We sell servo axes to builders of small assembly and packaging machines, and we need a 100 W AC servo motor to run from our separate 200 V drive. A dead motor stops a customer's line, so it must swap in quickly and not come back. Ratings: 0.32 N m continuous, 0.95 N m peak, 3,000 r/min rated and 6,000 r/min top speed, with 20-bit position feedback. While running, the shaft carries 68.6 N across at its middle and 58.8 N along it, and the bearings should last 20,000 hours at rated speed. Fitting a pulley may put 147 N across the shaft's middle or push its tip in with 118 N.

It has to drop into existing machines: 38 mm square flange, 30 h7 pilot 3 mm high, four M3 screws on a 45 mm circle. The shaft is 8 h6, reaches 25 mm from the mounting face, and has a 3 P9 keyway 14 mm long and an M3 thread in its end. Customers keep their cables, so it takes the four-pole JN8-type power plug and the seven-pole JN6-type encoder plug, both on one side, with the encoder cable running forward past the power plug. Keep it within 105 mm behind the mounting face, 45 mm above the shaft's axis without plugs, and 550 g. It sits in 40 °C air on an aluminium plate of at least 250 x 250 x 6 mm, and gets washed: IP67 with the plugs on, except where the shaft comes out.

We expect 100,000 a year. It's a mid-priced product: cost matters, but reliability comes first. The maker is a small-motor factory that casts, moulds and stamps in volume. Its one fast press takes a single row of parts, at up to 400 strokes a minute.

# The design

**Loads on an 8 mm shaft**

1. **Bearing loads.** 0.32 N m at 3,000 r/min is 0.32 × 314 = 100 W. The bearings' middles lie 58.4 mm apart, the front one 6.6 mm behind the mounting face. The running side pull acts 12.5 mm ahead of the face, so the front bearing carries 68.6 × 77.5 / 58.4 = 91 N and the rear one 22 N. Fitting a pulley raises these to 195 N and 48 N.

2. **Shaft.** The fitting load bends the shaft by 147 × 19.1 = 2,800 N mm at the front bearing. In the 8.7 mm grinding relief under its rear edge that is about 42 MPa, against a yield point of about 340 MPa for C45 steel. The running pull reverses 20 MPa there; trebled for the notch, that is 60 against a fatigue limit of some 250.

3. **One bearing locates, the other slides.** The rear bearing (6 x 17 x 6) is clamped, because the encoder sits beside it and needs a steady gap. The front one (9 x 20 x 6) slides under a wave washer: 1.8 mm of compression at 16 N/mm gives 29 N. A greased O-ring, squeezed 12%, keeps its outer ring from creeping round. At 20 mm it also passes through the 21.2 mm stator bore, so the rotor goes in from behind with both bearings on.

**Fitting a motor into 38 mm square**

4. **Frame and flange in one.** An extruded tube with a bolted flange would have cheap tooling, but adds a centred joint in the load path. I choose one A380 die casting, with its centring bores turned in one chucking. Beside the stator its wall goes down to 1.4 mm, at the corner scallops. These leave 44 mm free behind the flange for the mounting screws.

5. **A separate front bracket.** A bearing pocket in the frame would save a piece. But washer and O-ring would then meet the bearing blind, with a magnetised rotor pulling sideways. With the front open, the rotor can be steadied, and the bracket closes over the bearing afterwards. The bracket carries the pilot, so its 0.03 mm of play in the frame is the price. Its rim lies 0.25 mm under the mounting face and cannot hold the flange off the machine.

**Torque from a 35 mm stator**

6. **Twelve single teeth.** A whole-ring sheet needs 10.7 million strokes a year, or 446 press hours. Twelve segments need 128 million, or 5,350 hours. The ring still loses: its slots would open only about 1 mm to the bore, too tight for a winding needle to lay 56 ordered turns. Single teeth are wound from outside, then closed and laser-welded. The cost is a yoke that narrows to 1.15 mm at the joints.

7. **Rotor.** Ten poles over twelve teeth cog every 6 degrees, so two magnet rows are staggered by 3. Flat-backed NdFeB magnets lie on ten-sided sintered cores. At 6,000 r/min each pulls outward with about 5 N (1.4 g at 8.8 mm), held by epoxy and a 0.1 mm aramid wrap. The air gap is 0.3 mm.

8. **Winding.** At an estimated 0.29 N m per ampere, rated torque takes 1.1 A. The back-EMF between lines at 6,000 r/min is then 0.29 × 628 / √3 = 105 V, well under 200 V. The 0.3 mm wire runs at 15.6 A/mm², which is high. Copper loss is 3 × 1.1² × 5.2 = 19 W cold and nearly a third more at 100 °C, so the coils are potted in filled epoxy to pass heat to the iron and frame.

9. **Holding the stator.** The frame is bored 0.05 mm under the 35 mm ring. Heated to 180 °C it grows by about 0.12 mm, so the stator drops in with 0.07 mm to spare. A running temperature of 100 °C takes back about 0.03 mm, and a bore at the top of H7 then leaves no grip. The resin is therefore the second hold. Peak torque shears the 700 mm² behind the stack by under 0.1 MPa; heat cycling must show that the bond lasts.

**Position sensing next to a hot motor**

10. **Optical, not magnetic.** A magnet and chip at the shaft's end is cheaper, but sees one period a turn: a 1% reading error is 3.6 degrees. A 512-line disc makes it 0.007 degrees. At 8.8 mm radius the lines are 0.108 mm apart. The lamp's beam, within 2 degrees, smears by 0.014 mm over the 0.4 mm between mask and disc.

11. **Encoder on metal, cover apart.** Lamp and mask sit in a PPS base, centred and clocked on the rear bracket. Three posts carry the board. The plastic housing goes over this and bears on the bracket alone, so it comes off without upsetting the encoder.

**Plugs, leads and water**

12. **Sockets.** Both are bought and sit on top. The encoder socket stands on a tower turned 30 degrees, so that its cable slants past the power plug. Three AWG26 leads run from the connection board through a window to the power socket, and five AWG30 wires join encoder socket and board. A brass link earths the frame through both power-socket screws.

13. **Seals.** 1 mm cords squeezed by a fifth close the bracket joints and the power socket. The lid has a taller oval seal, for the scatter of two mouldings.

**Making 100,000 a year**

- Frame and brackets: die-cast A380, with bores and spigots turned. The frame's lugs and the rear bracket's plate have 1.5 degrees of draft; the castings' machining stock isn't in the model yet.
- Stator sheets: M270-35A, interlocked into stacks in the die.
- Insulators (PBT-GF30), housing and lid (PA6-GF30), encoder base (PPS-GF40): moulded. Only the base's pilot bore and dowel slot are machined.
- Shaft: turned, milled, and ground on all seats in one holding.
- Retainer and rotor end plates: blanked. Disc hub: turned.
- Bought: bearings, magnets, sockets, lamp, glass, posts, O-rings, screws.

**Assembly and service**

1. Fit insulators, pins and liners to each stack, wind it, close the ring, weld, and solder the connection board and leads.
2. Lay the coil end cover in the hot frame, lower the stator in, draw the leads out and pot.
3. Fit the power socket.
4. Build the rotor with its bearings, retainer and rear bracket. Slide it in from behind and tighten four screws.
5. Add the front bracket with washer and rings.
6. Build the encoder in the open, centre the disc on the turning shaft, glue it, and store the pole angle.
7. Fit housing, harness, seal and lid.

For service, the lid and housing come off first. The motor itself changes with four screws and two plugs.

**Check against the brief**

- Flange, pilot, shaft and keyway: met, 38 mm square, four 3.4 mm holes on 45 mm, pilot 29.98 to 30.00 by 3 mm, shaft 8 h6 by 25 mm, keyway 3 P9 by 14 mm, M3 end thread.
- Length behind the face: met, 92 of 105 mm. Height above the axis: met, 38.5 of 45 mm, at the encoder socket.
- Mass: met, 470 of 550 g.
- Continuous torque: to be tested on the stated plate. The encoder board may reach about 92 °C on a 200 mm plate, and its connector is rated 105 °C.
- Peak torque: to be tested. The estimate is 0.955 N m at 4.7 A, so there is next to no margin.
- Top speed: to be tested under load; the back-EMF leaves room, but the winding's inductive drop at 500 Hz has to be worked out.
- 20-bit feedback: missed. The present board, which the model still shows, resolves 17 bits; 20 needs a better receiver chip. Before release the encoder board must be changed to take one that divides each of the 512 lines by 2,048 instead of 256; its price, and its accuracy on a board at 92 °C, have still to be established.
- Bearing life: to be tested. The rear bearing is estimated at 22,000 hours under full thrust.
- Fitting loads: met by the shaft. With preload, 147 N reaches the rear bearing along the axis; the supplier must confirm both bearings' static ratings.
- IP67: to be tested. The front screws' through holes rely on thread-locking compound.
- Plugs: to be tested. Encoder pin order and cable clearance need checking on sample plugs.
- Volume: to be tested. The stator sheets need the press at its full rate for 5,350 hours, which is about three shifts all year; a wider press with a four-row die would need a quarter. The factory must say which it can provide. At a minute each, 1.2 million coils take 20,000 spindle-hours, so several winding spindles are needed.
- Price: not costed; tooling and parts have still to be quoted.

design.py (build123d, millimetres) builds the pieces and their assembly, and ends with product, the parts list, where each made piece names the folder of its shop programs. Its other words: bodies: what moves as one, the first standing still; joins: how the copies of a body hold; joints: a tree, each at 0 in the pose drawn; after: joints that move first; flexible: thin and springy; order: each copy with the way it comes from, and how far; show: about six seconds of the product at work; stands: false if it is held, hung or bolted down; mounted: what a wall, door or bench holds; in_place: wound, tied or threaded where it sits; carries: the load of its use; yearly: how many are made in a year; spec: the ratings, loads, sizes and flows of such a product; drives: what moves each axis; tools: tool points with their payload; harnesses: wires and cables with their ends, holds and runs, cut to length; tolerances: datums, sizes and fits that matter, by piece. Part 1 of 2:

FILE: design.py
"""100 W AC servo motor with a 38 mm flange: ten poles, twelve wound teeth, optical encoder, two sockets.

Pieces that lie round the shaft are built about Z, with z = 0 on the mounting face, +Z to the rear and +Y toward the sockets.
"""
import math

from build123d import *


# Mounting face: 38 mm servo flange, pilot 30 h7, four M3 on a 45 mm circle
SQUARE, CORNER_R, FLANGE_T = 38, 2.5, 6
BOLT_CIRCLE, BOLT_HOLE = 45, 3.4
PILOT_D, PILOT_H = 29.99, 3
LEAD_IN = 0.3
HALF = SQUARE / 2
CORNER = BOLT_CIRCLE / 2 * math.cos(math.radians(45))

# Frame
FRAME_END, LUG_START, LUG_BLEND, BAND_START, BAND_DEPTH = 64.5, 50, 0.6, 62.3, 0.15
RELIEF_R, RELIEF_DRAFT, DIE_DRAFT = 3.6, 3, 1.5
FLUTE_Y, FLUTE_W, FLUTE_DEPTH, FLUTE_END = 10, 2.2, 0.7, 59.5
LUG_X, LUG_Y = 15.9, 15.5
FRONT_SEAT_D, WEB_START = 36.5, 5
WEB_END, WEB_BORE, COIL_ROOM_D = 9.9, 23.7, 34.2
STATOR_SEAT_D = 34.95  # bored 0.05 under the gauged rings of each die lot; shrunk on at 180 C at most, to spare the coil end cover
REAR_SEAT_D, STATOR_LEAD = 35.2, 1  # the stator runs free down to its seat
WINDOW_X, WINDOW_W, WINDOW_START, WINDOW_END = 2, 9, 52.6, 59.8
SOCKET_THREAD_L, SOCKET_DRILL_L = 3.4, 4

# Front bracket; its face lies 0.25 and its screw heads 0.4 under the mounting face
FRONT_RIM_D, FRONT_SINK, SEAL_SEAT_D = 36.3, 0.25, 17
FRONT_SCREW_R, NOTCH_D, NOTCH_FLOOR, NOTCH_DRAFT = 14.25, 5.8, 3.4, 2
FRONT_POCKET_FLOOR, CREEP_RING_Z, CREEP_RING_BORE = 1.6, 5, 19.5
CREEP_GLAND_DEPTH = 0.88  # greased and squeezed by 12%, the ring drags with under 10 N
BOSS_RING_Z, BOSS_RING_BORE = 7.5, 22
BOSS_END = WEB_END - 0.2  # clear of the coil end cover and the resin behind it

# Rear bracket and bearing retainer
BRACKET_END, CORNER_SEAT_Z = 68, 67.1
SPIGOT_START, SPIGOT_BORE, SPIGOT_GROOVE_Z, SPIGOT_GROOVE_D = 61.2, 31.2, 63, 33.6
REAR_BOSS_D, REAR_BOSS_START, BOSS_LOBE_R, TROUGH_FLOOR = 20.6, 62.2, 2.1, 66
REAR_RELIEF_D, REAR_RELIEF_DEPTH = 14.6, 0.5
PLATFORM_D, PLATFORM_Z = 31.5, 70  # centres the housing, and carries the encoder
NECK_D, NECK_BORE, NECK_END = 13, 10, 72.5  # centres the encoder base
RETAINER_SCREW_R, RETAINER_ANGLE, RETAINER_HEAD_D, RETAINER_HEAD_Z = 11.1, 25, 4.2, 68
RETAINER_T, RETAINER_D, RETAINER_BORE, RETAINER_EAR_R = 2, 21.4, 14.8, 2.8
HOUSING_SCREW_R, HOUSING_SCREW_ANGLE, POST_R, POST_ANGLE = 13.8, 80, 13.3, 45
DOWEL_D, DOWEL_L, DOWEL_ANGLE, DOWEL_HOLE = 2.5, 6, 120, 2.48
SPIGOT_PLAY, TOP_ANGLE = 0.03, 90

# Static seals: 1 mm cord, squeezed by a fifth
RING_BORE, CORD, GLAND_DEPTH, GLAND_W = 33.5, 1, 0.8, 1.3
LID_SEAL_H, LID_GLAND_DEPTH = 2, 1.6  # oval, to take up the two mouldings' scatter

# Shaft end: 8 h6 with a 3 P9 keyway and an M3 hole
SHAFT_D, SHAFT_TIP, SHAFT_STEP, TIP_CHAMFER = 8, -25, -2.5, 0.5
KEY_W, KEY_L, KEY_DEPTH, KEY_TURN = 2.98, 14, 1.8, -130  # 3 P9 is 2.969 to 2.994 wide
TIP_THREAD, TIP_THREAD_L, TIP_DRILL_L = 3, 6, 7.5
SEAL_LAND_D = 8.9
COLLAR_D, WAIST_D, TAIL_D, SHAFT_END = 11, 8, 5.97, 74.5
CORE_SEAT_D = 10.022  # 10 r5, in the cores' H6 bores
JOURNAL_FIT, JOURNAL_BAND = 0.003, [-0.002, 0.003]  # k5; it takes 0.001 to 0.011 of the C3 bearings' clearance of 0.008 to 0.023
RUN_OUT_W, RUN_OUT_DEPTH, SEAT_LEAD = 0.8, 0.15, 4
TAIL_THREAD, TAIL_THREAD_L, TAIL_DRILL_L = 2.5, 6, 7.5

# Bearings: bore, outside, width, outside of the inner ring
FRONT_BEARING, FRONT_BEARING_Z = (9, 20, 6, 12.4), 3.6
REAR_BEARING, REAR_BEARING_Z = (6, 17, 6, 9.3), 62
BEARING_SEAL_D, BEARING_SEAL_T, BALLS, BALL_D, BALL_CIRCLE = 16.8, 0.5, 9, 3.175, 14.5
WAVE_BORE, WAVE_D, WAVE_T, WAVES, WAVE_TURNS = 17, 19.7, 0.3, 3, 3
WAVE_FREE, WAVE_H = 3.8, 2.2

# Stator; one pole is built with its tooth along +Y and z = 0 at the front of the stack
TEETH, STATOR_D, STATOR_BORE = 12, 35, 21.2
STACK_START, SHEETS, SHEET_T = 14.8, 107, 0.35
TOOTH_W, SHOE_W, SHOE_Y, YOKE_Y = 2.6, 4.6, 11.25, 15.6
TONGUE_R, TONGUE_AT, WELD_NOTCH_DEPTH, WELD_NOTCH_ARC = 0.3, 16.7, 0.2, 2
INTERLOCKS, INTERLOCK_D, INTERLOCK_H, INTERLOCK_FIT = [(0, 11.8), (0, 15)], 0.8, 0.2, 0.01
PEG, PEG_Y, PEG_L, PEG_FIT = (1.2, 0.8, 0.2), 16.55, 1, 0.04
LINER_T, LINER_SHOE_X, LINER_YOKE_X, LINER_LAP = 0.13, 2.85, 3.9, 1.5
FOOT_H, SADDLE_H = 1.8, 1.1
INNER_CHEEK, OUTER_CHEEK = (5, 0.75, 4), (7.2, 1, 4.5)  # wide, thick, high
BACK_W, BACK_Y, WIRE_SLOT_W, BOARD_REST_H = 4, 16.9, 1, 5.6
TERMINALS, TERMINAL_D, TERMINAL_FOOT, TERMINAL_L = [(0, 16.15), (-1.9, 16.15)], 0.5, 2.5, 4.5
WIRE_D, WIRE_PITCH, ROWS, FULL_LAYERS, SHORT_ROWS, SHORT_LAYERS = 0.3, 0.34, 11, 4, 6, 2  # 56 turns a tooth: 0.3 N m an ampere when hot
WIRE_BEND, WRAPS, WRAP_R = 0.45, 2, (TERMINAL_D + WIRE_D) / 2
END_COVER_T, END_COVER_D, END_COVER_BORE = 0.25, 33.8, 22
RING_BOARD_D, RING_BOARD_BORE, BOARD_T, TERMINAL_HOLE, RESIN_COVER = 34.4, 21.8, 1, 0.9, 0.8
LEAD_PAD_R, LEAD_PAD_ANGLES, LEAD_HOLE = 12.15, (73, 87, 101), 0.8
LEAD_NOTCH_ANGLE, LEAD_NOTCH_W, LEAD_NOTCH_DEPTH = 78, 3.4, 1.6
STACK_L = SHEETS * SHEET_T
STACK_END = STACK_START + STACK_L
COIL_X0, COIL_Y0, COIL_Y1 = TOOTH_W / 2 + LINER_T, SHOE_Y + LINER_T, YOKE_Y - LINER_T
FULL_X, SHORT_X = COIL_X0 + FULL_LAYERS * WIRE_PITCH, COIL_X0 + (FULL_LAYERS + SHORT_LAYERS) * WIRE_PITCH
SHORT_Y = COIL_Y1 - (SHORT_ROWS + 1) * WIRE_PITCH
SHOE_TIP_Y = math.sqrt(STATOR_BORE**2 - SHOE_W**2) / 2
RING_BOARD_Z = STACK_END + BOARD_REST_H

# Rotor: two rows of crowned magnets on ten-sided cores, staggered against cogging
POLES, STAGGER, CORE_FLATS, CORE_BORE, CORE_CORNER_R = 10, 3, 15.4, 10, 0.5
MAGNET_W, MAGNET_H, MAGNET_EDGE, WRAP_T = 4.8, 2.5, 1, 0.1
MAGNET_L, CORE_L = 18.9, 19.2  # the end plates bear on the cores, never on a magnet
END_PLATE_D, END_PLATE_T, BALANCE_HOLES, BALANCE_HOLE_D, BALANCE_HOLE_R = 20, 3, 5, 2, 7.5
END_PLATE_BORE = 9.99
ROTOR_MIDDLE = STACK_START + STACK_L / 2
SEAT_START, SEAT_END = ROTOR_MIDDLE - CORE_L - END_PLATE_T, ROTOR_MIDDLE + CORE_L + END_PLATE_T

# Encoder housing and lid
HOUSING_W, HOUSING_R, HOUSING_END, POCKET_END, MOULD_DRAFT = 37.8, 3, 88.6, 78, 0.7
STEP_W, STEP_TOP, STEP_START = 17, 25.3, 68.2
TOWER_L, TOWER_W, TOWER_R, TOWER_TOP, TOWER_X, TOWER_Z, TOWER_SKEW = 21.5, 13, 2.5, 33.3, 1, 78.3, 30
INSERT_PITCH, INSERT_COLLAR_D, TOWER_MOAT = (16.4, 7.6), 2.6, (12, 8.8, 2.2)
INSERT_D, INSERT_L, INSERT_THREAD_L = 3, 5, 4
LID_SCREWS = [(-10.8, 17.4), (10.8, 17.4), (-11.2, -16.2), (11.2, -16.2)]
LID_BOSS_R, LID_BOSS_START = 2.4, 81
LID_W, LID_T, LID_ARM, MOTOR_END = 36.8, 1.6, 24, 92
CROWN_D, LID_LIP_T, LID_LIP_H, LID_PILOT, LID_PILOT_L = 30, 1.2, 2, 1.85, 9
ROOM_R, CHANNEL_W, CHANNEL_TOP, KEY_HOLE, HOUSING_PLAY = 16.7, 13, 23.2, 3.4, 0.2
WELL, WELL_DEPTH, CHUTE = (10.6, 8.2), 6, (10.3, 6.6)
CORING_AT, CORING_D, CORING_L = (16.5, 10.4), 2.2, 12
EAR_R, EAR_T, SLEEVE_D, SLEEVE_FLANGE = 2.8, 2.5, 3.6, (5, 0.5)

# Optical encoder: a parallel beam passes mask and disc, whose chromed faces lie 0.4 apart, to the receiver under the board
HUB_D, HUB_BORE_END, HUB_FLANGE_D, HUB_FLANGE_Z, HUB_SEAT_Z, HUB_COUNTERBORE = 8.5, 75.2, 10.2, 78.4, 77.4, 5
DISC_D, DISC_BORE, DISC_T, DISC_Z, TRACK_R = 21, 7, 1, 79.6, 8.8
MASK, OPTICAL_GAP, MASK_PLAY, MASK_POCKET_H = (5, 6.4, 0.5), 0.4, 0.06, 0.3
BASE_D, BASE_T, BASE_ARM_W, BASE_PLAY, CRADLE = 20.6, 2, 4.6, 0.04, (6.8, 8.2)
DOWEL_SLOT_L, DOWEL_PLAY = 0.3, 0.02
GUIDE, GUIDE_SLOT, GUIDE_HOLE, GUIDE_HOLE_L = (3.2, 5.6), (1.4, 3.9), 0.6, 1.5
LAMP_D, LAMP_L, LAMP_FLANGE, LAMP_SEAT_Z = 4.7, 4.8, (5.4, 0.2), 73.6  # TO-46 can
LAMP_LEG_D, LAMP_LEG_PITCH, LAMP_LEG_R, LAMP_LEG_Z = 0.45, 2.54, 13.6, 71
POST_FLATS, POST_L, POST_STUD_L, POST_THREAD_L = 4, 10, 6, 5
ENCODER_BOARD_D, BOARD_NOTCH_R = 31, 3.1
MASK_Z, DECK_Z = DISC_Z - OPTICAL_GAP - MASK[2], PLATFORM_Z + BASE_T
ENCODER_BOARD_Z = DECK_Z + POST_L

# Power socket, JN8 pattern, built on its underside
POWER_Z, POWER_BASE, POWER_BASE_R, POWER_SCREW_X, POWER_EAR_R = 54, (28.4, 16, 5), 2.2, 10.7, 5
POWER_SHROUD, POWER_MOAT, PLUG_SCREW_PITCH, SHROUD_WALL, MOAT_DEPTH = (13.6, 6.6, 4.2), (15.4, 9), (22.2, 12), 0.6, 1
POWER_COUNTERBORE, POWER_SEAT = 5.4, 2.7
POWER_HOLLOW, POWER_GLAND, POWER_PIN_PITCH, POWER_PIN_D = (13.4, 11.4, 2.8), (15.7, 13.8, 2), 2.8, 1
PIN_FOOT, LEAD_HEIGHT = 1.5, 1.9  # live metal keeps 1.5 from the frame
EARTH_WASHER = (2.1, 4.4, 0.5)
LINK_T, LINK_W, LINK_BUSH_D, LINK_CORNER = 0.6, 1.4, 3.6, (7.6, -6.8)  # 0.84 mm2
POWER_PINS = [POWER_PIN_PITCH * (k - 1.5) for k in range(4)]  # U, V, W, earth
POWER_EARS = [(-POWER_SCREW_X, 0), (POWER_SCREW_X, 0)]

# Encoder socket, JN6 pattern, built on the tower's top
SIGNAL_SHROUD = (9.4, 6.8, 5.2)
SIGNAL_PIN_D, SIGNAL_TAIL = 0.5, 1
SIGNAL_PINS = [(1.8 * (k - 1.5), 1.1) for k in range(4)] + [(1.8 * (k - 1), -1.1) for k in range(3)]

CLEARANCE = {2: 2.3, 2.5: 2.8, 3: 3.4}
TAP_DRILL = {2: 1.6, 2.5: 2.05, 3: 2.5}
PITCH = {2: 0.4, 2.5: 0.45, 3: 0.5}
ON_BASE = (Align.CENTER, Align.CENTER, Align.MIN)


def slope(degrees):
    return math.tan(math.radians(degrees))


def polar(radius, degrees):
    return radius * math.cos(math.radians(degrees)), radius * math.sin(math.radians(degrees))


def three(radius, start):
    return [polar(radius, start + 120 * k) for k in range(3)]


def four(x, y):
    return [(x, y), (-x, y), (-x, -y), (x, -y)]


def across(z):
    return Plane.XY.offset(z)


def on_top(y, z, x=0, skew=0):
    """A level plane above the shaft; its x runs to the right of one who faces the flange, and its y to the rear."""
    along, back = polar(1, skew)
    return Plane((x, y, z), x_dir=(-along, 0, back), z_dir=(0, 1, 0))


def wire_at(layer, row):
    """The middle of one turn's wire beside the tooth."""
    return COIL_X0 + WIRE_PITCH * (layer + 0.5), COIL_Y1 - WIRE_PITCH * (ROWS - row + 0.5)


BOLT_HOLES, LUG_HOLES = four(CORNER, CORNER), four(LUG_X, LUG_Y)
FRONT_SCREWS, HOUSING_SCREWS = three(FRONT_SCREW_R, TOP_ANGLE), three(HOUSING_SCREW_R, HOUSING_SCREW_ANGLE)
RETAINER_SCREWS, POSTS, DOWEL = three(RETAINER_SCREW_R, RETAINER_ANGLE), three(POST_R, POST_ANGLE), polar(POST_R, DOWEL_ANGLE)
POLE_ANGLES = [360 / TEETH * k for k in range(TEETH)]
TERMINAL_PINS = [tuple(Vector(p).rotate(Axis.Z, a))[:2] for a in POLE_ANGLES for p in TERMINALS]  # each coil's start, then its finish
INSERTS = four(INSERT_PITCH[0] / 2, INSERT_PITCH[1] / 2)
LEAD_PADS = [polar(LEAD_PAD_R, angle) for angle in LEAD_PAD_ANGLES]
LAMP_LEGS = [(LAMP_LEG_R, side * LAMP_LEG_PITCH / 2) for side in (-1, 1)]
COLLAR_Z = FRONT_BEARING_Z + FRONT_BEARING[2]
SHAFT_RELIEFS = [(FRONT_BEARING[0], COLLAR_Z - RUN_OUT_W), (CORE_BORE, SEAT_START), (REAR_BEARING[0], REAR_BEARING_Z)]
POWER_PLANE = on_top(HALF, POWER_Z)
TOWER_PLANE = on_top(TOWER_TOP, TOWER_Z, TOWER_X, TOWER_SKEW)


# ---------------------------------------------------------------- shared sketches and features

def half_section(*points):
    """A closed outline of (radius, z), to be revolved about Z."""
    with BuildSketch(Plane.XZ) as section:
        Polygon(*points, align=None)
    return section.sketch


def circles(z, places, diameter):
    with BuildSketch(across(z)) as holes:
        with Locations(*places):
            Circle(diameter / 2)
    return holes.sketch


def oblong(plane, length, width, radius):
    with BuildSketch(plane) as outline:
        RectangleRounded(length, width, radius)
    return outline.sketch


def reliefs(front, rear, taper=0):
    """The four corner scallops in which screw heads and their key lie."""
    with BuildPart() as scallops:
        with BuildSketch(across(front)):
            with BuildLine():
                high, root, low = (Vector(CORNER, CORNER) + polar(RELIEF_R, angle) for angle in (90, 180, 270 - RELIEF_DRAFT))
                out = HALF + 1
                ThreePointArc(high, root, low)
                Polyline(low, (out, low.Y - (out - low.X) * slope(RELIEF_DRAFT)), (out, high.Y), high)
            make_face()
        extrude(amount=rear - front, dir=(0, 0, 1), taper=taper)
        mirror(about=Plane.YZ)
        mirror(about=Plane.XZ)
    return scallops.part


def keyhole(z, grow=0):
    """The encoder's round room with the wire channel above it."""
    with BuildSketch(across(z)) as room:
        Circle(ROOM_R + grow)
        Rectangle(CHANNEL_W + 2 * grow, CHANNEL_TOP + grow, align=(Align.CENTER, Align.MIN))
        fillet(room.vertices().group_by(Axis.Y)[-2], 2.5 - grow)
        fillet(room.vertices().group_by(Axis.Y)[-1], 2 + grow)
    return room.sketch


def ring(bore, outside, length):
    with BuildPart() as part:
        with BuildSketch():
            Circle(outside / 2)
            Circle(bore / 2, mode=Mode.SUBTRACT)
        extrude(amount=length)
    return part.part


def cord_along(outline, height=CORD):
    path = outline.faces()[0].outer_wire()
    with BuildPart() as seal:
        with BuildSketch(Plane(path @ 0, x_dir=(0, 0, 1), z_dir=path % 0)):
            if height > CORD:
                Ellipse(height / 2, CORD / 2)
            else:
                Circle(CORD / 2)
        sweep(path=path)
    return seal.part


# ---------------------------------------------------------------- housing of the motor

def frame_outside(front, rear):
    """The frame's cast skin, solid, with the lead window sunk in its top."""
    with BuildPart() as between_lugs:
        with BuildSketch(Plane.XZ):
            root, lean = CORNER - RELIEF_R - 1, HALF * slope(DIE_DRAFT)
            Polygon((root, FLANGE_T), (root + HALF, FLANGE_T - lean), (root + HALF, LUG_START + lean), (root, LUG_START), align=None)
            mirror(about=Plane.YZ)
        extrude(amount=SQUARE, both=True)
        add(reliefs(0, FRAME_END), mode=Mode.INTERSECT)
        fillet([e for e in between_lugs.edges() if e.center().Z > LUG_START - 1 and abs(e.center().X) < HALF], LUG_BLEND)
    with BuildPart() as skin:
        extrude(oblong(across(front), SQUARE, SQUARE, CORNER_R), BAND_START - front)
        # a band round the rear end lies a little lower
        band = SQUARE - 2 * BAND_DEPTH
        extrude(oblong(across(BAND_START), band, band, CORNER_R - BAND_DEPTH), rear - BAND_START)
        add(between_lugs.part, mode=Mode.SUBTRACT)
        # two flutes in each side, above and below the place of the label
        for side in (-1, 1):
            with BuildSketch(Plane((side * HALF, 0, (FLANGE_T + FLUTE_END) / 2), x_dir=(0, 0, 1), z_dir=(-side, 0, 0))):
                with Locations((0, -FLUTE_Y), (0, FLUTE_Y)):
                    Rectangle(FLUTE_END - FLANGE_T, FLUTE_W)
            extrude(amount=FLUTE_DEPTH, taper=30, mode=Mode.SUBTRACT)
        window = on_top(HALF, (WINDOW_START + WINDOW_END) / 2, WINDOW_X).reverse()
        extrude(oblong(window, WINDOW_W, WINDOW_END - WINDOW_START, 1.5), 4, taper=5, mode=Mode.SUBTRACT)
    return skin.part


def make_frame():
    with BuildPart() as frame:
        add(frame_outside(0, FRAME_END))
        # front bracket's seat, screw web, stator seat with its shoulder, rear bracket's seat
        revolve(half_section(
            (0, 0), (FRONT_SEAT_D / 2, 0), (FRONT_SEAT_D / 2, WEB_START), (WEB_BORE / 2 + LEAD_IN, WEB_START),
            (WEB_BORE / 2, WEB_START + LEAD_IN), (WEB_BORE / 2, WEB_END), (COIL_ROOM_D / 2, WEB_END),
            (COIL_ROOM_D / 2, STACK_START), (STATOR_SEAT_D / 2, STACK_START), (STATOR_SEAT_D / 2, STACK_END),
            (REAR_SEAT_D / 2, STACK_END + STATOR_LEAD), (REAR_SEAT_D / 2, FRAME_END - 2 * LEAD_IN),
            (REAR_SEAT_D / 2 + LEAD_IN, FRAME_END), (0, FRAME_END)), Axis.Z, mode=Mode.SUBTRACT)
        extrude(circles(0, BOLT_HOLES, BOLT_HOLE), FLANGE_T, mode=Mode.SUBTRACT)
        with Locations(*BOLT_HOLES):
            Cone(BOLT_HOLE / 2 + LEAD_IN, BOLT_HOLE / 2, LEAD_IN, align=ON_BASE, mode=Mode.SUBTRACT)
        extrude(circles(WEB_START, FRONT_SCREWS, 3), WEB_END - WEB_START, mode=Mode.SUBTRACT)
        extrude(circles(LUG_START, LUG_HOLES, 3), FRAME_END - LUG_START, mode=Mode.SUBTRACT)
        # blind M2 holes for the power socket
        for diameter, depth in ((2, SOCKET_THREAD_L), (TAP_DRILL[2], SOCKET_DRILL_L)):
            with BuildSketch(POWER_PLANE):
                with Locations(*POWER_EARS):
                    Circle(diameter / 2)
            extrude(amount=-depth, mode=Mode.SUBTRACT)
    return frame.part


def screw_wells(floor=NOTCH_FLOOR):
    """The cast wells of the three tie screws, which notch the pilot; their floors are spot-faced."""
    depth = floor + PILOT_H + 1
    with BuildPart() as wells:
        with Locations(*[(x, y, floor - depth) for x, y in FRONT_SCREWS]):
            Cone(NOTCH_D / 2 + depth * slope(NOTCH_DRAFT), NOTCH_D / 2, depth, align=ON_BASE)
    return wells.part


def make_front_bracket():
    boss_r, pocket_r = (WEB_BORE - SPIGOT_PLAY) / 2, FRONT_BEARING[1] / 2
    with BuildPart() as bracket:
        revolve(half_section(
            (SEAL_SEAT_D / 2 + LEAD_IN, -PILOT_H), (PILOT_D / 2 - LEAD_IN, -PILOT_H), (PILOT_D / 2, LEAD_IN - PILOT_H),
            (PILOT_D / 2, FRONT_SINK), (FRONT_RIM_D / 2, FRONT_SINK), (FRONT_RIM_D / 2, WEB_START - LEAD_IN),
            (FRONT_RIM_D / 2 - LEAD_IN, WEB_START), (boss_r, WEB_START),
            (boss_r, BOSS_END - LEAD_IN), (boss_r - LEAD_IN, BOSS_END), (pocket_r + LEAD_IN, BOSS_END), (pocket_r, BOSS_END - LEAD_IN),
            (pocket_r, FRONT_POCKET_FLOOR), (SEAL_SEAT_D / 2, FRONT_POCKET_FLOOR), (SEAL_SEAT_D / 2, LEAD_IN - PILOT_H)), Axis.Z)
        # an O-ring in the pocket lets the bearing slide but not creep round
        with Locations((0, 0, CREEP_RING_Z - GLAND_W / 2)):
            Cylinder(pocket_r + CREEP_GLAND_DEPTH, GLAND_W, align=ON_BASE, mode=Mode.SUBTRACT)
        # the static seal sits on the boss, inside the screw circle
        with Locations((0, 0, BOSS_RING_Z - GLAND_W / 2)):
            add(ring(WEB_BORE - 2 * GLAND_DEPTH, WEB_BORE, GLAND_W), mode=Mode.SUBTRACT)
        add(screw_wells(), mode=Mode.SUBTRACT)
        extrude(circles(0, FRONT_SCREWS, CLEARANCE[3]), WEB_START, mode=Mode.SUBTRACT)
    return bracket.part


def bracket_plate(front, rear):
    """The rear bracket's square plate, drafted from its front face, with a sunk seat for the screw at each corner."""
    with BuildPart() as plate:
        extrude(oblong(across(front), SQUARE, SQUARE, CORNER_R), rear - front, taper=DIE_DRAFT)
        add(reliefs(CORNER_SEAT_Z, rear), mode=Mode.SUBTRACT)
    return plate.part


def bracket_trough(start):
    """The cored ring between the rear bracket's spigot and its bearing boss, which has a lobe for each retainer screw."""
    depth = TROUGH_FLOOR - start
    lean, inner, outer = depth * slope(3), REAR_BOSS_D / 2 + 0.3, SPIGOT_BORE / 2 - 0.3
    with BuildPart() as trough:
        with BuildSketch(Plane.XZ) as section:
            Polygon((inner - lean, start), (outer + lean, start), (outer, TROUGH_FLOOR), (inner, TROUGH_FLOOR), align=None)
            fillet(section.vertices().group_by(Axis.Y)[-1], 0.6)
        revolve(axis=Axis.Z)
        with Locations(*[(x, y, start) for x, y in RETAINER_SCREWS]):
            Cone(BOSS_LOBE_R - lean, BOSS_LOBE_R, depth, align=ON_BASE, mode=Mode.SUBTRACT)
    return trough.part


def make_rear_bracket():
    spigot_r, pocket_r, floor = (REAR_SEAT_D - SPIGOT_PLAY) / 2, REAR_BEARING[1] / 2, REAR_BEARING_Z + REAR_BEARING[2]
    groove = SPIGOT_GROOVE_Z - GLAND_W / 2, SPIGOT_GROOVE_Z + GLAND_W / 2
    lobes = RETAINER_SCREW_R + BOSS_LOBE_R
    with BuildPart() as bracket:
        add(bracket_plate(FRAME_END, BRACKET_END))
        # spigot with its ring groove in front; the encoder's platform and centring neck behind
        revolve(half_section(
            (0, SPIGOT_START), (spigot_r - LEAD_IN, SPIGOT_START), (spigot_r, SPIGOT_START + LEAD_IN), (spigot_r, groove[0]),
            (SPIGOT_GROOVE_D / 2, groove[0]), (SPIGOT_GROOVE_D / 2, groove[1]), (spigot_r, groove[1]), (spigot_r, BRACKET_END),
            (PLATFORM_D / 2, BRACKET_END), (PLATFORM_D / 2, PLATFORM_Z - LEAD_IN), (PLATFORM_D / 2 - LEAD_IN, PLATFORM_Z),
            (NECK_D / 2, PLATFORM_Z), (NECK_D / 2, NECK_END - LEAD_IN), (NECK_D / 2 - LEAD_IN, NECK_END), (0, NECK_END)), Axis.Z)
        add(bracket_trough(SPIGOT_START), mode=Mode.SUBTRACT)
        # the boss's face, and the bearing pocket, relieved so that its floor bears on the outer ring only
        revolve(half_section(
            (0, SPIGOT_START), (lobes, SPIGOT_START), (lobes, REAR_BOSS_START), (pocket_r + LEAD_IN, REAR_BOSS_START),
            (pocket_r, REAR_BOSS_START + LEAD_IN), (pocket_r, floor), (REAR_RELIEF_D / 2, floor),
            (REAR_RELIEF_D / 2, floor + REAR_RELIEF_DEPTH), (NECK_BORE / 2, floor + REAR_RELIEF_DEPTH),
            (NECK_BORE / 2, NECK_END), (0, NECK_END)), Axis.Z, mode=Mode.SUBTRACT)
        for places, diameter in ((LUG_HOLES, CLEARANCE[3]), (HOUSING_SCREWS, 2.5), (POSTS, 2), ([DOWEL], DOWEL_HOLE),
                                 (RETAINER_SCREWS, CLEARANCE[2])):
            extrude(circles(SPIGOT_START, places, diameter), PLATFORM_Z - SPIGOT_START, mode=Mode.SUBTRACT)
        extrude(circles(RETAINER_HEAD_Z, RETAINER_SCREWS, RETAINER_HEAD_D), PLATFORM_Z - RETAINER_HEAD_Z, mode=Mode.SUBTRACT)
    return bracket.part


def make_bearing_retainer():  # bears on the outer ring, which stands 0.2 proud; screws drawn to 0.07 N m
    with BuildPart() as retainer:
        with BuildSketch() as outline:
            Circle(RETAINER_D / 2)
            with Locations(*RETAINER_SCREWS):
                Circle(RETAINER_EAR_R)
            fillet([v for v in outline.vertices() if abs(math.hypot(v.X, v.Y) - RETAINER_D / 2) < 0.01 and abs(v.Y) > 0.01], 1.5)
            Circle(RETAINER_BORE / 2, mode=Mode.SUBTRACT)
        extrude(amount=RETAINER_T)
        extrude(circles(0, RETAINER_SCREWS, 2), RETAINER_T, mode=Mode.SUBTRACT)
    return retainer.part


# ---------------------------------------------------------------- stator

def sheet_outline():
    """A T with a notch at each end of its back, so that the welds between the poles lie under the ring's outside."""
    edge, back = 180 / TEETH, 180 / TEETH - WELD_NOTCH_ARC
    joint_r = YOKE_Y / math.cos(math.radians(edge))
    with BuildSketch() as outline:
        with BuildLine():
            ThreePointArc(polar(STATOR_D / 2, 90 - back), (0, STATOR_D / 2), polar(STATOR_D / 2, 90 + back))
            ThreePointArc((-SHOE_W / 2, SHOE_TIP_Y), (0, STATOR_BORE / 2), (SHOE_W / 2, SHOE_TIP_Y))
            for side in (1, -1):
                Polyline(polar(STATOR_D / 2, 90 - side * back), polar(STATOR_D / 2 - WELD_NOTCH_DEPTH, 90 - side * edge),
                         polar(joint_r, 90 - side * edge), (side * TOOTH_W / 2, YOKE_Y), (side * TOOTH_W / 2, SHOE_Y),
                         (side * SHOE_W / 2, SHOE_Y), (side * SHOE_W / 2, SHOE_TIP_Y))
        make_face()
        fillet(outline.vertices().filter_by_position(Axis.X, -SHOE_W / 2 - 0.1, SHOE_W / 2 + 0.1), SHEET_T / 2)
        # a tongue on one joint face keys into the next segment
        with Locations(polar(TONGUE_AT, 90 - edge)):
            Circle(TONGUE_R)
        with Locations(polar(TONGUE_AT, 90 + edge)):
            Circle(TONGUE_R + 0.02, mode=Mode.SUBTRACT)
        with Locations((0, PEG_Y)):
            RectangleRounded(*PEG, mode=Mode.SUBTRACT)
    return outline.sketch


def make_lamination():  # the die presses its two half-sheared studs into the sheet before, and drops finished stacks
    with BuildPart() as sheet:
        extrude(sheet_outline(), SHEET_T, dir=(0, 0, 1))
        extrude(circles(0, INTERLOCKS, INTERLOCK_D), INTERLOCK_H, mode=Mode.SUBTRACT)
        extrude(circles(SHEET_T, INTERLOCKS, INTERLOCK_D + INTERLOCK_FIT), INTERLOCK_H)
    return sheet.part


def make_end_lamination():  # pierced in place of the studs, it parts one stack from the next
    with BuildPart() as sheet:
        extrude(sheet_outline(), SHEET_T, dir=(0, 0, 1))
        extrude(circles(0, INTERLOCKS, INTERLOCK_D), SHEET_T, mode=Mode.SUBTRACT)
    return sheet.part


def arch(y, half_width):
    """The section of the saddle, or of the turns that lie over it, at that y; it is extruded toward the bore."""
    with BuildSketch(Plane.XZ.offset(-y)) as section:
        SlotCenterToCenter(2 * SADDLE_H, 2 * half_width, rotation=90)
        split(bisect_by=Plane.ZX)
    return section.sketch


def bobbin_end():
    """A saddle between two cheeks; the outer cheek is thickened over the peg."""
    with BuildPart() as end:
        extrude(arch(COIL_Y1 + 0.2, COIL_X0), COIL_Y1 - COIL_Y0 + 0.4)
        back = BACK_W, BACK_Y - YOKE_Y, OUTER_CHEEK[2]
        for (width, thick, high), y in ((INNER_CHEEK, COIL_Y0 - INNER_CHEEK[1]), (OUTER_CHEEK, COIL_Y1), (back, YOKE_Y)):
            with BuildSketch():
                with Locations((0, y)):
                    Rectangle(width, thick, align=(Align.CENTER, Align.MIN))
            extrude(amount=high, taper=MOULD_DRAFT)
    return end.part


def make_front_insulator():
    with BuildPart() as insulator:
        add(bobbin_end())
        # its foot has the tooth's own section, so that both liners run on over it and close the seam at the stack's edge
        with Locations(*[(side * (TOOTH_W + OUTER_CHEEK[0]) / 2, (SHOE_Y + YOKE_Y) / 2) for side in (1, -1)]):
            Box(OUTER_CHEEK[0], YOKE_Y - SHOE_Y, FOOT_H, align=ON_BASE, mode=Mode.SUBTRACT)
        # an oblong peg, tight in the stack, keeps it on and straight
        extrude(oblong(Plane((0, PEG_Y, -PEG_L), x_dir=(1, 0, 0)), PEG[0] + PEG_FIT, PEG[1] + PEG_FIT, PEG[2] + PEG_FIT / 2), PEG_L)
        chamfer(insulator.edges().group_by(Axis.Z)[0], 0.15)
    return insulator.part


def terminal_block():
    """What the rear insulator has more: a boss for the finish's pin, and a rest for the connection board beside the wire slot."""
    rest = wire_at(0, ROWS)[0] + WIRE_SLOT_W / 2
    radius, high = BACK_Y - TERMINALS[1][1], OUTER_CHEEK[2]
    with BuildPart() as block:
        for x, width, y, thick, top in ((TERMINALS[1][0] - radius, 2 * radius, YOKE_Y, BACK_Y - YOKE_Y, high),
                                        (rest, OUTER_CHEEK[0] / 2 - rest, YOKE_Y, COIL_Y1 + OUTER_CHEEK[1] - YOKE_Y, BOARD_REST_H)):
            with BuildSketch():
                with Locations((x, y)):
                    Rectangle(width, thick, align=Align.MIN)
            extrude(amount=top, taper=MOULD_DRAFT)
    return block.part


def make_rear_insulator():
    with BuildPart() as insulator:
        add(make_front_insulator())
        add(terminal_block())
        # the coil's start comes in through a slot, under the later layers
        with Locations((wire_at(0, ROWS)[0], COIL_Y1, FOOT_H)):
            Box(WIRE_SLOT_W, 2, BOARD_REST_H, align=(Align.CENTER, Align.MIN, Align.MIN), mode=Mode.SUBTRACT)
        extrude(circles(TERMINAL_FOOT, TERMINALS, TERMINAL_D - 0.06), BOARD_REST_H, mode=Mode.SUBTRACT)
    return insulator.part


def make_terminal_pin():
    return contact(TERMINAL_D, 0, TERMINAL_L)


def make_slot_liner():  # stands 1.5 past each end of the stack; the first layer tucks its ends onto the saddles
    with BuildPart() as liner:
        with BuildSketch() as channel:
            Polygon((TOOTH_W / 2, SHOE_Y), (LINER_SHOE_X, SHOE_Y), (LINER_SHOE_X, COIL_Y0), (COIL_X0, COIL_Y0),
                    (COIL_X0, COIL_Y1), (LINER_YOKE_X, COIL_Y1), (LINER_YOKE_X, YOKE_Y), (TOOTH_W / 2, YOKE_Y), align=None)
            fillet(channel.vertices().group_by(Axis.X)[1], LINER_T)
            fillet(channel.vertices().group_by(Axis.X)[0], 2 * LINER_T)
        extrude(amount=STACK_L / 2 + LINER_LAP, both=True)
    return liner.part


def wraps(foot, pin):
    """Place and heading where the wire, coming level from foot, meets a terminal pin, and after each half turn round it."""
    centre = Vector(*pin, foot.Z)
    away = foot - centre
    out = away.normalized().rotate(Axis.Z, math.degrees(math.acos(WRAP_R / away.length))) * WRAP_R
    heading = (out - away).normalized()
    return [(centre + out * (-1)**k + (0, 0, k * WIRE_PITCH / 2), heading * (-1)**k) for k in range(2 * WRAPS + 1)]


def square_bend(corner, before, after):
    return [(Vector(corner) - before * WIRE_BEND, before), (Vector(corner) + after * WIRE_BEND, after)]


def winding():
    """The wire from pin to pin, as place and heading wherever a straight or a bend ends.
    It steps to the next row over the front end, and up to the next layer over the rear end."""
    back, right, inward = Vector(0, 0, 1), Vector(1, 0, 0), Vector(0, -1, 0)
    front, rear, shelf = -SADDLE_H, STACK_L + SADDLE_H, STACK_L + OUTER_CHEEK[2] + WIRE_PITCH / 2
    x, riser = wire_at(0, ROWS)[0], TERMINALS[0][1] + WRAP_R
    marks = [(place, -heading) for place, heading in reversed(wraps(Vector(x, riser, shelf), TERMINALS[0]))]
    marks += square_bend((x, riser, shelf), right, -back) + square_bend((x, riser, STACK_L + FOOT_H + WIRE_BEND), -back, inward)
    marks += square_bend((x, wire_at(0, ROWS)[1], STACK_L + FOOT_H + WIRE_BEND), inward, -back)
    turns = []
    for layer in range(FULL_LAYERS + SHORT_LAYERS):
        rows = list(range(0 if layer < FULL_LAYERS else ROWS - SHORT_ROWS, ROWS + 1))[::1 if layer % 2 else -1]
        for row, after in zip(rows, rows[1:]):
            (x, y), (_, on) = wire_at(layer, row), wire_at(layer, after)
            turns += [(Vector(x, y, rear), -back), (Vector(x, y, front), -back), (Vector(-x, on, front), back), (Vector(-x, on, rear), back)]
    finish = wraps(Vector(-x, on, shelf), TERMINALS[1])
    return marks + turns[1:-1] + square_bend((-x, on, shelf), back, finish[0][1]) + finish


def make_coil():  # the gaps between the turns are the enamel
    marks = winding()
    with BuildPart() as coil:
        with BuildLine() as wire:
            for (start, before), (end, after) in zip(marks, marks[1:]):
                if before == after:
                    Line(start, end)
                else:
                    TangentArc(start, end, tangent=before)
        with BuildSketch(Plane(marks[0][0], z_dir=marks[0][1])):
            Circle(WIRE_D / 2)
        sweep(path=wire.wire())
    return coil.part


def coil_end():
    """The room that a coil's end, its insulator and the liners' ends take, from the stack's face outward."""
    with BuildPart() as end:
        add(bobbin_end())
        for half_width, y in ((FULL_X, SHOE_Y), (SHORT_X, SHORT_Y)):
            extrude(arch(YOKE_Y, half_width), YOKE_Y - y)
        for half_width, y in ((LINER_SHOE_X, SHOE_Y), (LINER_YOKE_X, COIL_Y1)):
            with Locations((0, y + LINER_T / 2)):
                Box(2 * half_width, LINER_T, LINER_LAP, align=ON_BASE)
    return end.part


def make_front_potting():  # poured round a mandrel that keeps the bore clear
    end = coil_end()
    with BuildPart() as resin:
        add(ring(STATOR_BORE, COIL_ROOM_D, STACK_START - WEB_END - END_COVER_T))
        with PolarLocations(0, TEETH):
            add(end, mode=Mode.SUBTRACT)
    return resin.part


def make_rear_potting():  # buries the board and all its joints; the resin close round wire ends and leads is left out
    board_top, shelf = BOARD_REST_H + BOARD_T, OUTER_CHEEK[2]
    top, slot = board_top + RESIN_COVER, wire_at(0, ROWS)[0]
    with BuildPart() as end:
        add(coil_end())
        add(terminal_block())
        with Locations((-SHORT_X, COIL_Y1 - WIRE_PITCH, FOOT_H)):
            Box(SHORT_X + slot + WIRE_D, WIRE_PITCH + LINER_T, BOARD_REST_H - FOOT_H, align=Align.MIN)
        with Locations((-SHORT_X, YOKE_Y, shelf)):
            Box(SHORT_X + slot + WIRE_D, TERMINALS[0][1] + TERMINAL_D / 2 + WIRE_PITCH - YOKE_Y, BOARD_REST_H - shelf, align=Align.MIN)
    with BuildPart() as resin:
        revolve(half_section((STATOR_BORE / 2, 0), (STATOR_SEAT_D / 2, 0), (REAR_SEAT_D / 2, STATOR_LEAD), (REAR_SEAT_D / 2, top),
                             (STATOR_BORE / 2, top)), Axis.Z)
        with PolarLocations(0, TEETH):
            add(end.part, mode=Mode.SUBTRACT)
        with Locations((0, 0, BOARD_REST_H)):
            add(ring(RING_BOARD_BORE, RING_BOARD_D, BOARD_T), mode=Mode.SUBTRACT)
        extrude(circles(board_top, TERMINAL_PINS, TERMINAL_D), TERMINAL_FOOT + TERMINAL_L - board_top, mode=Mode.SUBTRACT)
        with BuildSketch(across(BOARD_REST_H)):
            Polygon(polar(STATOR_BORE / 2, LEAD_PAD_ANGLES[0] - 6), polar(HALF, LEAD_NOTCH_ANGLE - 7), polar(HALF, LEAD_NOTCH_ANGLE + 7),
                    polar(STATOR_BORE / 2, LEAD_PAD_ANGLES[-1] + 9), align=None)
        extrude(amount=top, mode=Mode.SUBTRACT)
    return resin.part


def make_slot_potting():  # leads the coils' heat to the iron; the resin between single turns is left out
    with BuildPart() as resin:
        with BuildSketch():
            with BuildLine():
                mouth, floor = polar(STATOR_BORE / 2, 90 - 180 / TEETH), (YOKE_Y * slope(180 / TEETH), YOKE_Y)
                Polyline(mouth, (SHOE_W / 2, SHOE_TIP_Y), (SHOE_W / 2, SHOE_Y), (LINER_SHOE_X, SHOE_Y), (LINER_SHOE_X, COIL_Y0),
                         (FULL_X, COIL_Y0), (FULL_X, SHORT_Y), (SHORT_X, SHORT_Y), (SHORT_X, COIL_Y1), (LINER_YOKE_X, COIL_Y1),
                         (LINER_YOKE_X, YOKE_Y), floor)
                mirror(about=Plane.YZ.rotated((0, 0, -180 / TEETH)))
            make_face()
        extrude(amount=STACK_L, dir=(0, 0, 1))
    return resin.part


def make_coil_end_cover():
    return ring(END_COVER_BORE, END_COVER_D, END_COVER_T)


def make_connection_board():
    with BuildPart() as board:
        add(ring(RING_BOARD_BORE, RING_BOARD_D, BOARD_T))
        extrude(circles(0, TERMINAL_PINS, TERMINAL_HOLE), BOARD_T, mode=Mode.SUBTRACT)
        extrude(circles(0, LEAD_PADS, LEAD_HOLE), BOARD_T, mode=Mode.SUBTRACT)
        # the notch keys the stator on the mandrel that lowers it into the frame, and then lets the leads out at the window
        with BuildSketch():
            with PolarLocations(RING_BOARD_D / 2, 1, LEAD_NOTCH_ANGLE):
                RectangleRounded(2 * LEAD_NOTCH_DEPTH, LEAD_NOTCH_W, 1)
        extrude(amount=BOARD_T, mode=Mode.SUBTRACT)
    return board.part


# ---------------------------------------------------------------- rotor

def shaft_outline():
    """(radius, z) from the tip to the tail."""
    front_r, rear_r = (FRONT_BEARING[0] + JOURNAL_FIT) / 2, (REAR_BEARING[0] + JOURNAL_FIT) / 2
    tail = REAR_BEARING_Z + REAR_BEARING[2] - 0.2
    return [(SHAFT_D / 2 - TIP_CHAMFER, SHAFT_TIP), (SHAFT_D / 2, SHAFT_TIP + TIP_CHAMFER), (SHAFT_D / 2, SHAFT_STEP - 0.45),
            (SEAL_LAND_D / 2, SHAFT_STEP), (SEAL_LAND_D / 2, FRONT_POCKET_FLOOR), (front_r, FRONT_POCKET_FLOOR + LEAD_IN),
            (front_r, COLLAR_Z), (COLLAR_D / 2, COLLAR_Z), (COLLAR_D / 2, SEAT_START), (CORE_SEAT_D / 2, SEAT_START),
            (CORE_SEAT_D / 2, SEAT_END), (WAIST_D / 2, SEAT_END + SEAT_LEAD), (WAIST_D / 2, REAR_BEARING_Z), (rear_r, REAR_BEARING_Z),
            (rear_r, tail), (TAIL_D / 2, tail + 0.2), (TAIL_D / 2, SHAFT_END - LEAD_IN), (TAIL_D / 2 - LEAD_IN, SHAFT_END)]


def make_shaft():
    with BuildPart() as shaft:
        revolve(half_section((0, SHAFT_TIP), *shaft_outline(), (0, SHAFT_END)), Axis.Z)
        # run-outs for the grinding wheel
        for diameter, z in SHAFT_RELIEFS:
            with Locations((0, 0, z)):
                add(ring(diameter - 2 * RUN_OUT_DEPTH, COLLAR_D + 1, RUN_OUT_W), mode=Mode.SUBTRACT)
        # keyway, open at the tip and round at its inner end
        with BuildSketch(on_top(SHAFT_D / 2 - KEY_DEPTH, SHAFT_TIP)):
            SlotOverall(2 * KEY_L, KEY_W, rotation=90)
        extrude(amount=KEY_DEPTH, mode=Mode.SUBTRACT)
        for z, way, thread, tapped, drilled in ((SHAFT_TIP, 1, TIP_THREAD, TIP_THREAD_L, TIP_DRILL_L),
                                                (SHAFT_END, -1, TAIL_THREAD, TAIL_THREAD_L, TAIL_DRILL_L)):
            core = TAP_DRILL[thread] / 2
            hole = [(0, 0), (thread / 2 + LEAD_IN, 0), (thread / 2, LEAD_IN), (thread / 2, tapped), (core, tapped),
                    (core, drilled), (0, drilled + core / slope(59))]
            revolve(half_section(*[(r, z + way * depth) for r, depth in hole]), Axis.Z, mode=Mode.SUBTRACT)
    return shaft.part


def make_rotor_core():  # its ten flats space the magnets and take their torque
    with BuildPart() as core:
        with BuildSketch() as outline:
            RegularPolygon(CORE_FLATS / 2, POLES, major_radius=False, rotation=180 / POLES)
            fillet(outline.vertices(), CORE_CORNER_R)
            Circle(CORE_BORE / 2, mode=Mode.SUBTRACT)
        extrude(amount=CORE_L)
        chamfer([e for e in core.edges().filter_by(GeomType.CIRCLE) if e.radius > 2 * CORE_CORNER_R], LEAD_IN)
    return core.part


def make_rotor_end_plate():  # not magnetic; guards the magnets' ends, and its holes take the balancing putty
    with BuildPart() as plate:
        with BuildSketch():
            Circle(END_PLATE_D / 2)
            Circle(END_PLATE_BORE / 2, mode=Mode.SUBTRACT)
            with PolarLocations(BALANCE_HOLE_R, BALANCE_HOLES):
                Circle(BALANCE_HOLE_D / 2, mode=Mode.SUBTRACT)
        extrude(amount=END_PLATE_T)
    return plate.part


def make_magnet():
    seat, half = CORE_FLATS / 2, MAGNET_W / 2
    with BuildPart() as magnet:
        with BuildSketch():
            with BuildLine():
                ThreePointArc((seat + MAGNET_EDGE, -half), (seat + MAGNET_H, 0), (seat + MAGNET_EDGE, half))
                Polyline((seat + MAGNET_EDGE, half), (seat, half), (seat, -half), (seat + MAGNET_EDGE, -half))
            make_face()
        extrude(amount=MAGNET_L, dir=(0, 0, 1))
    return magnet.part


def make_rotor_wrap():
    return ring(CORE_FLATS + 2 * MAGNET_H, CORE_FLATS + 2 * (MAGNET_H + WRAP_T), CORE_L + MAGNET_L)


def bearing_ring(bore, outside, width, seat):
    """A plain ring, chamfered at the diameter by which it is seated."""
    with BuildPart() as race:
        add(ring(bore, outside, width))
        chamfer([e for e in race.edges().filter_by(GeomType.CIRCLE) if abs(2 * e.radius - seat) < 0.01], LEAD_IN)
    return race.part


def front_race(bore, outside, seat):
    with BuildPart() as race:
        add(bearing_ring(bore, outside, FRONT_BEARING[2], seat))
        with Locations((0, 0, FRONT_BEARING[2] / 2)):
            Torus(BALL_CIRCLE / 2, BALL_D / 2 + 0.01, mode=Mode.SUBTRACT)
    return race.part


def make_front_bearing_outer():
    return front_race(BEARING_SEAL_D, FRONT_BEARING[1], FRONT_BEARING[1])


def make_front_bearing_inner():
    return front_race(FRONT_BEARING[0], FRONT_BEARING[3], FRONT_BEARING[0])


def make_front_bearing_ball():  # without the cage
    with BuildPart() as ball:
        Sphere(BALL_D / 2)
    return ball.part


def make_front_bearing_shield():
    return ring(FRONT_BEARING[3] + 0.2, BEARING_SEAL_D, BEARING_SEAL_T)


def make_rear_bearing_outer():
    return bearing_ring(REAR_BEARING[3] + 0.1, REAR_BEARING[1], REAR_BEARING[2], REAR_BEARING[1])


def make_rear_bearing_inner():
    return bearing_ring(REAR_BEARING[0], REAR_BEARING[3], REAR_BEARING[2], REAR_BEARING[0])


def make_wave_washer():  # three turns, crest to crest, drawn as closed rings and 0.2 higher than their room
    steps, lap = 12, 0.02
    turn_h = (WAVE_H + (WAVE_TURNS - 1) * lap) / WAVE_TURNS
    with BuildPart() as wave:
        for k in range(steps + 1):
            rise = (turn_h - WAVE_T) * (1 + math.sin(2 * math.pi * k / steps)) / 2
            with BuildSketch(Plane.XZ.rotated((0, 0, 360 / WAVES * k / steps))):
                with Locations(((WAVE_BORE + WAVE_D) / 4, rise + WAVE_T / 2)):
                    Rectangle((WAVE_D - WAVE_BORE) / 2, WAVE_T)
        loft(ruled=True)
    with BuildPart() as washer:
        for turn in range(WAVE_TURNS):
            with Locations((0, 0, turn * (turn_h - lap))):
                with PolarLocations(0, WAVES, turn * 180 / WAVES):
                    add(wave.part)
    return washer.part


def round_seal(bore):
    with BuildPart() as seal:
        Torus((bore + CORD) / 2, CORD / 2)
    return seal.part


def make_o_ring():
    return round_seal(RING_BORE)


def make_boss_ring():
    return round_seal(BOSS_RING_BORE)


def make_creep_ring():
    return round_seal(CREEP_RING_BORE)

# ---------------------------------------------------------------- encoder

def housing_outside():
    """The encoder housing's skin, solid: drafted box, wire step, skewed tower and the two upper screw bosses."""
    foot = HALF - 2
    with BuildPart() as skin:
        extrude(oblong(across(BRACKET_END), HOUSING_W, HOUSING_W, HOUSING_R), HOUSING_END - BRACKET_END, taper=MOULD_DRAFT)
        with BuildPart() as step:
            with BuildSketch(on_top(foot, HOUSING_END)):
                Rectangle(STEP_W, 2 * (HOUSING_END - STEP_START))
            extrude(amount=STEP_TOP - foot, taper=MOULD_DRAFT)
            fillet([e for e in step.edges() if e.center().Y > HALF], 0.6)
            split(bisect_by=across(HOUSING_END), keep=Keep.BOTTOM)
        spread = (TOWER_TOP - foot) * slope(MOULD_DRAFT)
        extrude(oblong(TOWER_PLANE.offset(foot - TOWER_TOP), TOWER_L + spread, TOWER_W + spread, TOWER_R), TOWER_TOP - foot, taper=MOULD_DRAFT)
        fillet(skin.faces().sort_by(Axis.Y)[-1].edges(), LEAD_IN)
        with Locations(*[(x, y, LID_BOSS_START) for x, y in LID_SCREWS[:2]]):
            Cone(LID_BOSS_R - 1.2, LID_BOSS_R, 0.6, align=(Align.CENTER, Align.CENTER, Align.MAX))
            Cylinder(LID_BOSS_R, HOUSING_END - LID_BOSS_START, align=ON_BASE)
    return skin.part


def housing_front_cores():
    """What is open to the front: corner pockets, ring groove, the sleeves' holes, and a centring bore that passes over the finished encoder."""
    bore_r = (PLATFORM_D + HOUSING_PLAY) / 2
    with BuildPart() as cores:
        add(reliefs(BRACKET_END, POCKET_END, MOULD_DRAFT))
        with Locations((0, 0, BRACKET_END)):
            add(ring(RING_BORE + CORD - GLAND_W, RING_BORE + CORD + GLAND_W, GLAND_DEPTH))
        revolve(half_section((0, BRACKET_END), (bore_r + LEAD_IN, BRACKET_END), (bore_r, BRACKET_END + LEAD_IN), (bore_r, PLATFORM_Z),
                             (0, PLATFORM_Z)), Axis.Z)
        extrude(circles(PLATFORM_Z, HOUSING_SCREWS, SLEEVE_D - 0.08), EAR_T)
    return cores.part


def housing_rear_cores():
    """What is open to the rear: the room, the lid's seal rebate, its screw pilots, and key holes to the bracket's screws."""
    with BuildPart() as cores:
        extrude(-keyhole(HOUSING_END).face(), HOUSING_END - PLATFORM_Z, taper=MOULD_DRAFT)
        # three ears reach in over the bracket's platform
        with BuildSketch(across(PLATFORM_Z)):
            with PolarLocations(HOUSING_SCREW_R + EAR_R, 3, HOUSING_SCREW_ANGLE):
                SlotCenterToCenter(2 * EAR_R, 2 * EAR_R)
        extrude(amount=EAR_T, mode=Mode.SUBTRACT)
        extrude(keyhole(HOUSING_END - LID_GLAND_DEPTH, CORD + 0.1), LID_GLAND_DEPTH)
        for places, diameter, depth in ((LID_SCREWS, LID_PILOT, LID_PILOT_L), (LUG_HOLES, KEY_HOLE, HOUSING_END - POCKET_END),
                                        (four(*CORING_AT), CORING_D, CORING_L)):
            with Locations(*[(x, y, HOUSING_END - depth) for x, y in places]):
                Cone(diameter / 2 - depth * slope(MOULD_DRAFT), diameter / 2, depth, align=ON_BASE)
    return cores.part


def housing_top_cores():
    """What is open upward: the moat, the socket's well and the chute under it."""
    with BuildPart() as cores:
        extrude(oblong(TOWER_PLANE.reverse(), *TOWER_MOAT), MOAT_DEPTH, taper=MOULD_DRAFT)
        extrude(oblong(TOWER_PLANE.reverse(), *WELL, 1), WELL_DEPTH, taper=MOULD_DRAFT)
        extrude(oblong(TOWER_PLANE.reverse(), *CHUTE, 1), TOWER_TOP - HALF + 0.5, taper=MOULD_DRAFT)
    return cores.part


def insert_outside():
    """A blind nut with a plain collar and two knurled bands, which the melt closes round."""
    band, waist = INSERT_D / 2, INSERT_COLLAR_D / 2
    with BuildPart() as nut:
        revolve(half_section((0, 0), (waist, 0), (waist, -1), (band, -1), (band, -2.5), (waist, -2.5), (waist, -3.5), (band, -3.5),
                             (band, -INSERT_L), (0, -INSERT_L)), Axis.Z)
    return nut.part


def in_tower(insert):
    return [Location(TOWER_PLANE) * Pos(x, y) * insert for x, y in INSERTS]


def make_encoder_housing():
    with BuildPart() as housing:
        add(housing_outside())
        for cores in (housing_front_cores(), housing_rear_cores(), housing_top_cores(), in_tower(insert_outside())):
            add(cores, mode=Mode.SUBTRACT)
    return housing.part


def make_encoder_lid():
    with BuildPart() as lid:
        # a cross that leaves the housing's corners free, with a tab over the wire channel
        with BuildSketch(across(HOUSING_END)):
            RectangleRounded(LID_W, LID_ARM, 0.6)
            RectangleRounded(LID_ARM - 2, LID_W, 0.6)
            Circle(LID_W / 2 - 0.1)
            RectangleRounded(STEP_W - 0.4, STEP_TOP - 0.2, 0.6, align=(Align.CENTER, Align.MIN))
            with Locations(*LID_SCREWS):
                Circle(LID_BOSS_R)
        extrude(amount=LID_T)
        # hollow crown and centring lip
        top, crown_r = HOUSING_END + LID_T, CROWN_D / 2
        revolve(half_section((0, top), (crown_r + 1, top), (crown_r - 1, MOTOR_END), (0, MOTOR_END)), Axis.Z)
        revolve(half_section((0, HOUSING_END), (crown_r, HOUSING_END), (crown_r - 2, MOTOR_END - LID_T), (0, MOTOR_END - LID_T)),
                Axis.Z, mode=Mode.SUBTRACT)
        extrude(keyhole(HOUSING_END - LID_LIP_H, -0.15), LID_LIP_H)
        chamfer(lid.edges().group_by(Axis.Z)[0], LEAD_IN)
        extrude(keyhole(HOUSING_END - LID_LIP_H, -0.15 - LID_LIP_T), LID_LIP_H, mode=Mode.SUBTRACT)
        extrude(circles(HOUSING_END, LID_SCREWS, 2.4), LID_T, mode=Mode.SUBTRACT)
    return lid.part


def make_housing_sleeve():  # takes the screw's force to the bracket, past the plastic
    with BuildPart() as sleeve:
        add(ring(CLEARANCE[2.5], SLEEVE_D, EAR_T))
        with Locations((0, 0, EAR_T)):
            add(ring(CLEARANCE[2.5], *SLEEVE_FLANGE))
    return sleeve.part


def drafted_block(x, sizes, radius, top):
    """An upright with round corners on the encoder's platform."""
    lean = 2 * (top - PLATFORM_Z) * slope(MOULD_DRAFT)
    with BuildPart() as block:
        loft([oblong(Plane((x, 0, z), x_dir=(1, 0, 0)), sizes[0] - less, sizes[1] - less, radius) for z, less in ((PLATFORM_Z, 0), (top, lean))])
    return block.part


def base_cores(stock):
    """What is open to the base's underside: the pilot bore, the lamp's seat, and the way of its legs."""
    bore_r, can_r, flange_r = (NECK_D + BASE_PLAY) / 2 - stock, (LAMP_D + BASE_PLAY) / 2, LAMP_FLANGE[0] / 2 + 0.1
    mouth, funnel = LEAD_IN + stock, ENCODER_BOARD_Z - LEAD_IN - GUIDE_HOLE_L
    with BuildPart() as cores:
        revolve(half_section((0, PLATFORM_Z), (bore_r + mouth, PLATFORM_Z), (bore_r, PLATFORM_Z + mouth), (bore_r, LAMP_SEAT_Z),
                             (0, LAMP_SEAT_Z)), Axis.Z)
        with Locations((TRACK_R, 0, PLATFORM_Z)):
            Cone(flange_r + 0.05, flange_r, LAMP_SEAT_Z - PLATFORM_Z, align=ON_BASE)
            Cone(can_r + 0.1, can_r, MASK_Z - PLATFORM_Z, align=ON_BASE)
            Box(LAMP_LEG_R - TRACK_R, GUIDE_SLOT[1] - 0.2, BASE_T, align=(Align.MIN, Align.CENTER, Align.MIN))
        add(drafted_block(LAMP_LEG_R, GUIDE_SLOT, 0.3, funnel))
        with Locations(*[(x, y, funnel) for x, y in LAMP_LEGS]):
            Cone(GUIDE_HOLE / 2 + 0.2, GUIDE_HOLE / 2, GUIDE_HOLE_L, align=ON_BASE)
    return cores.part
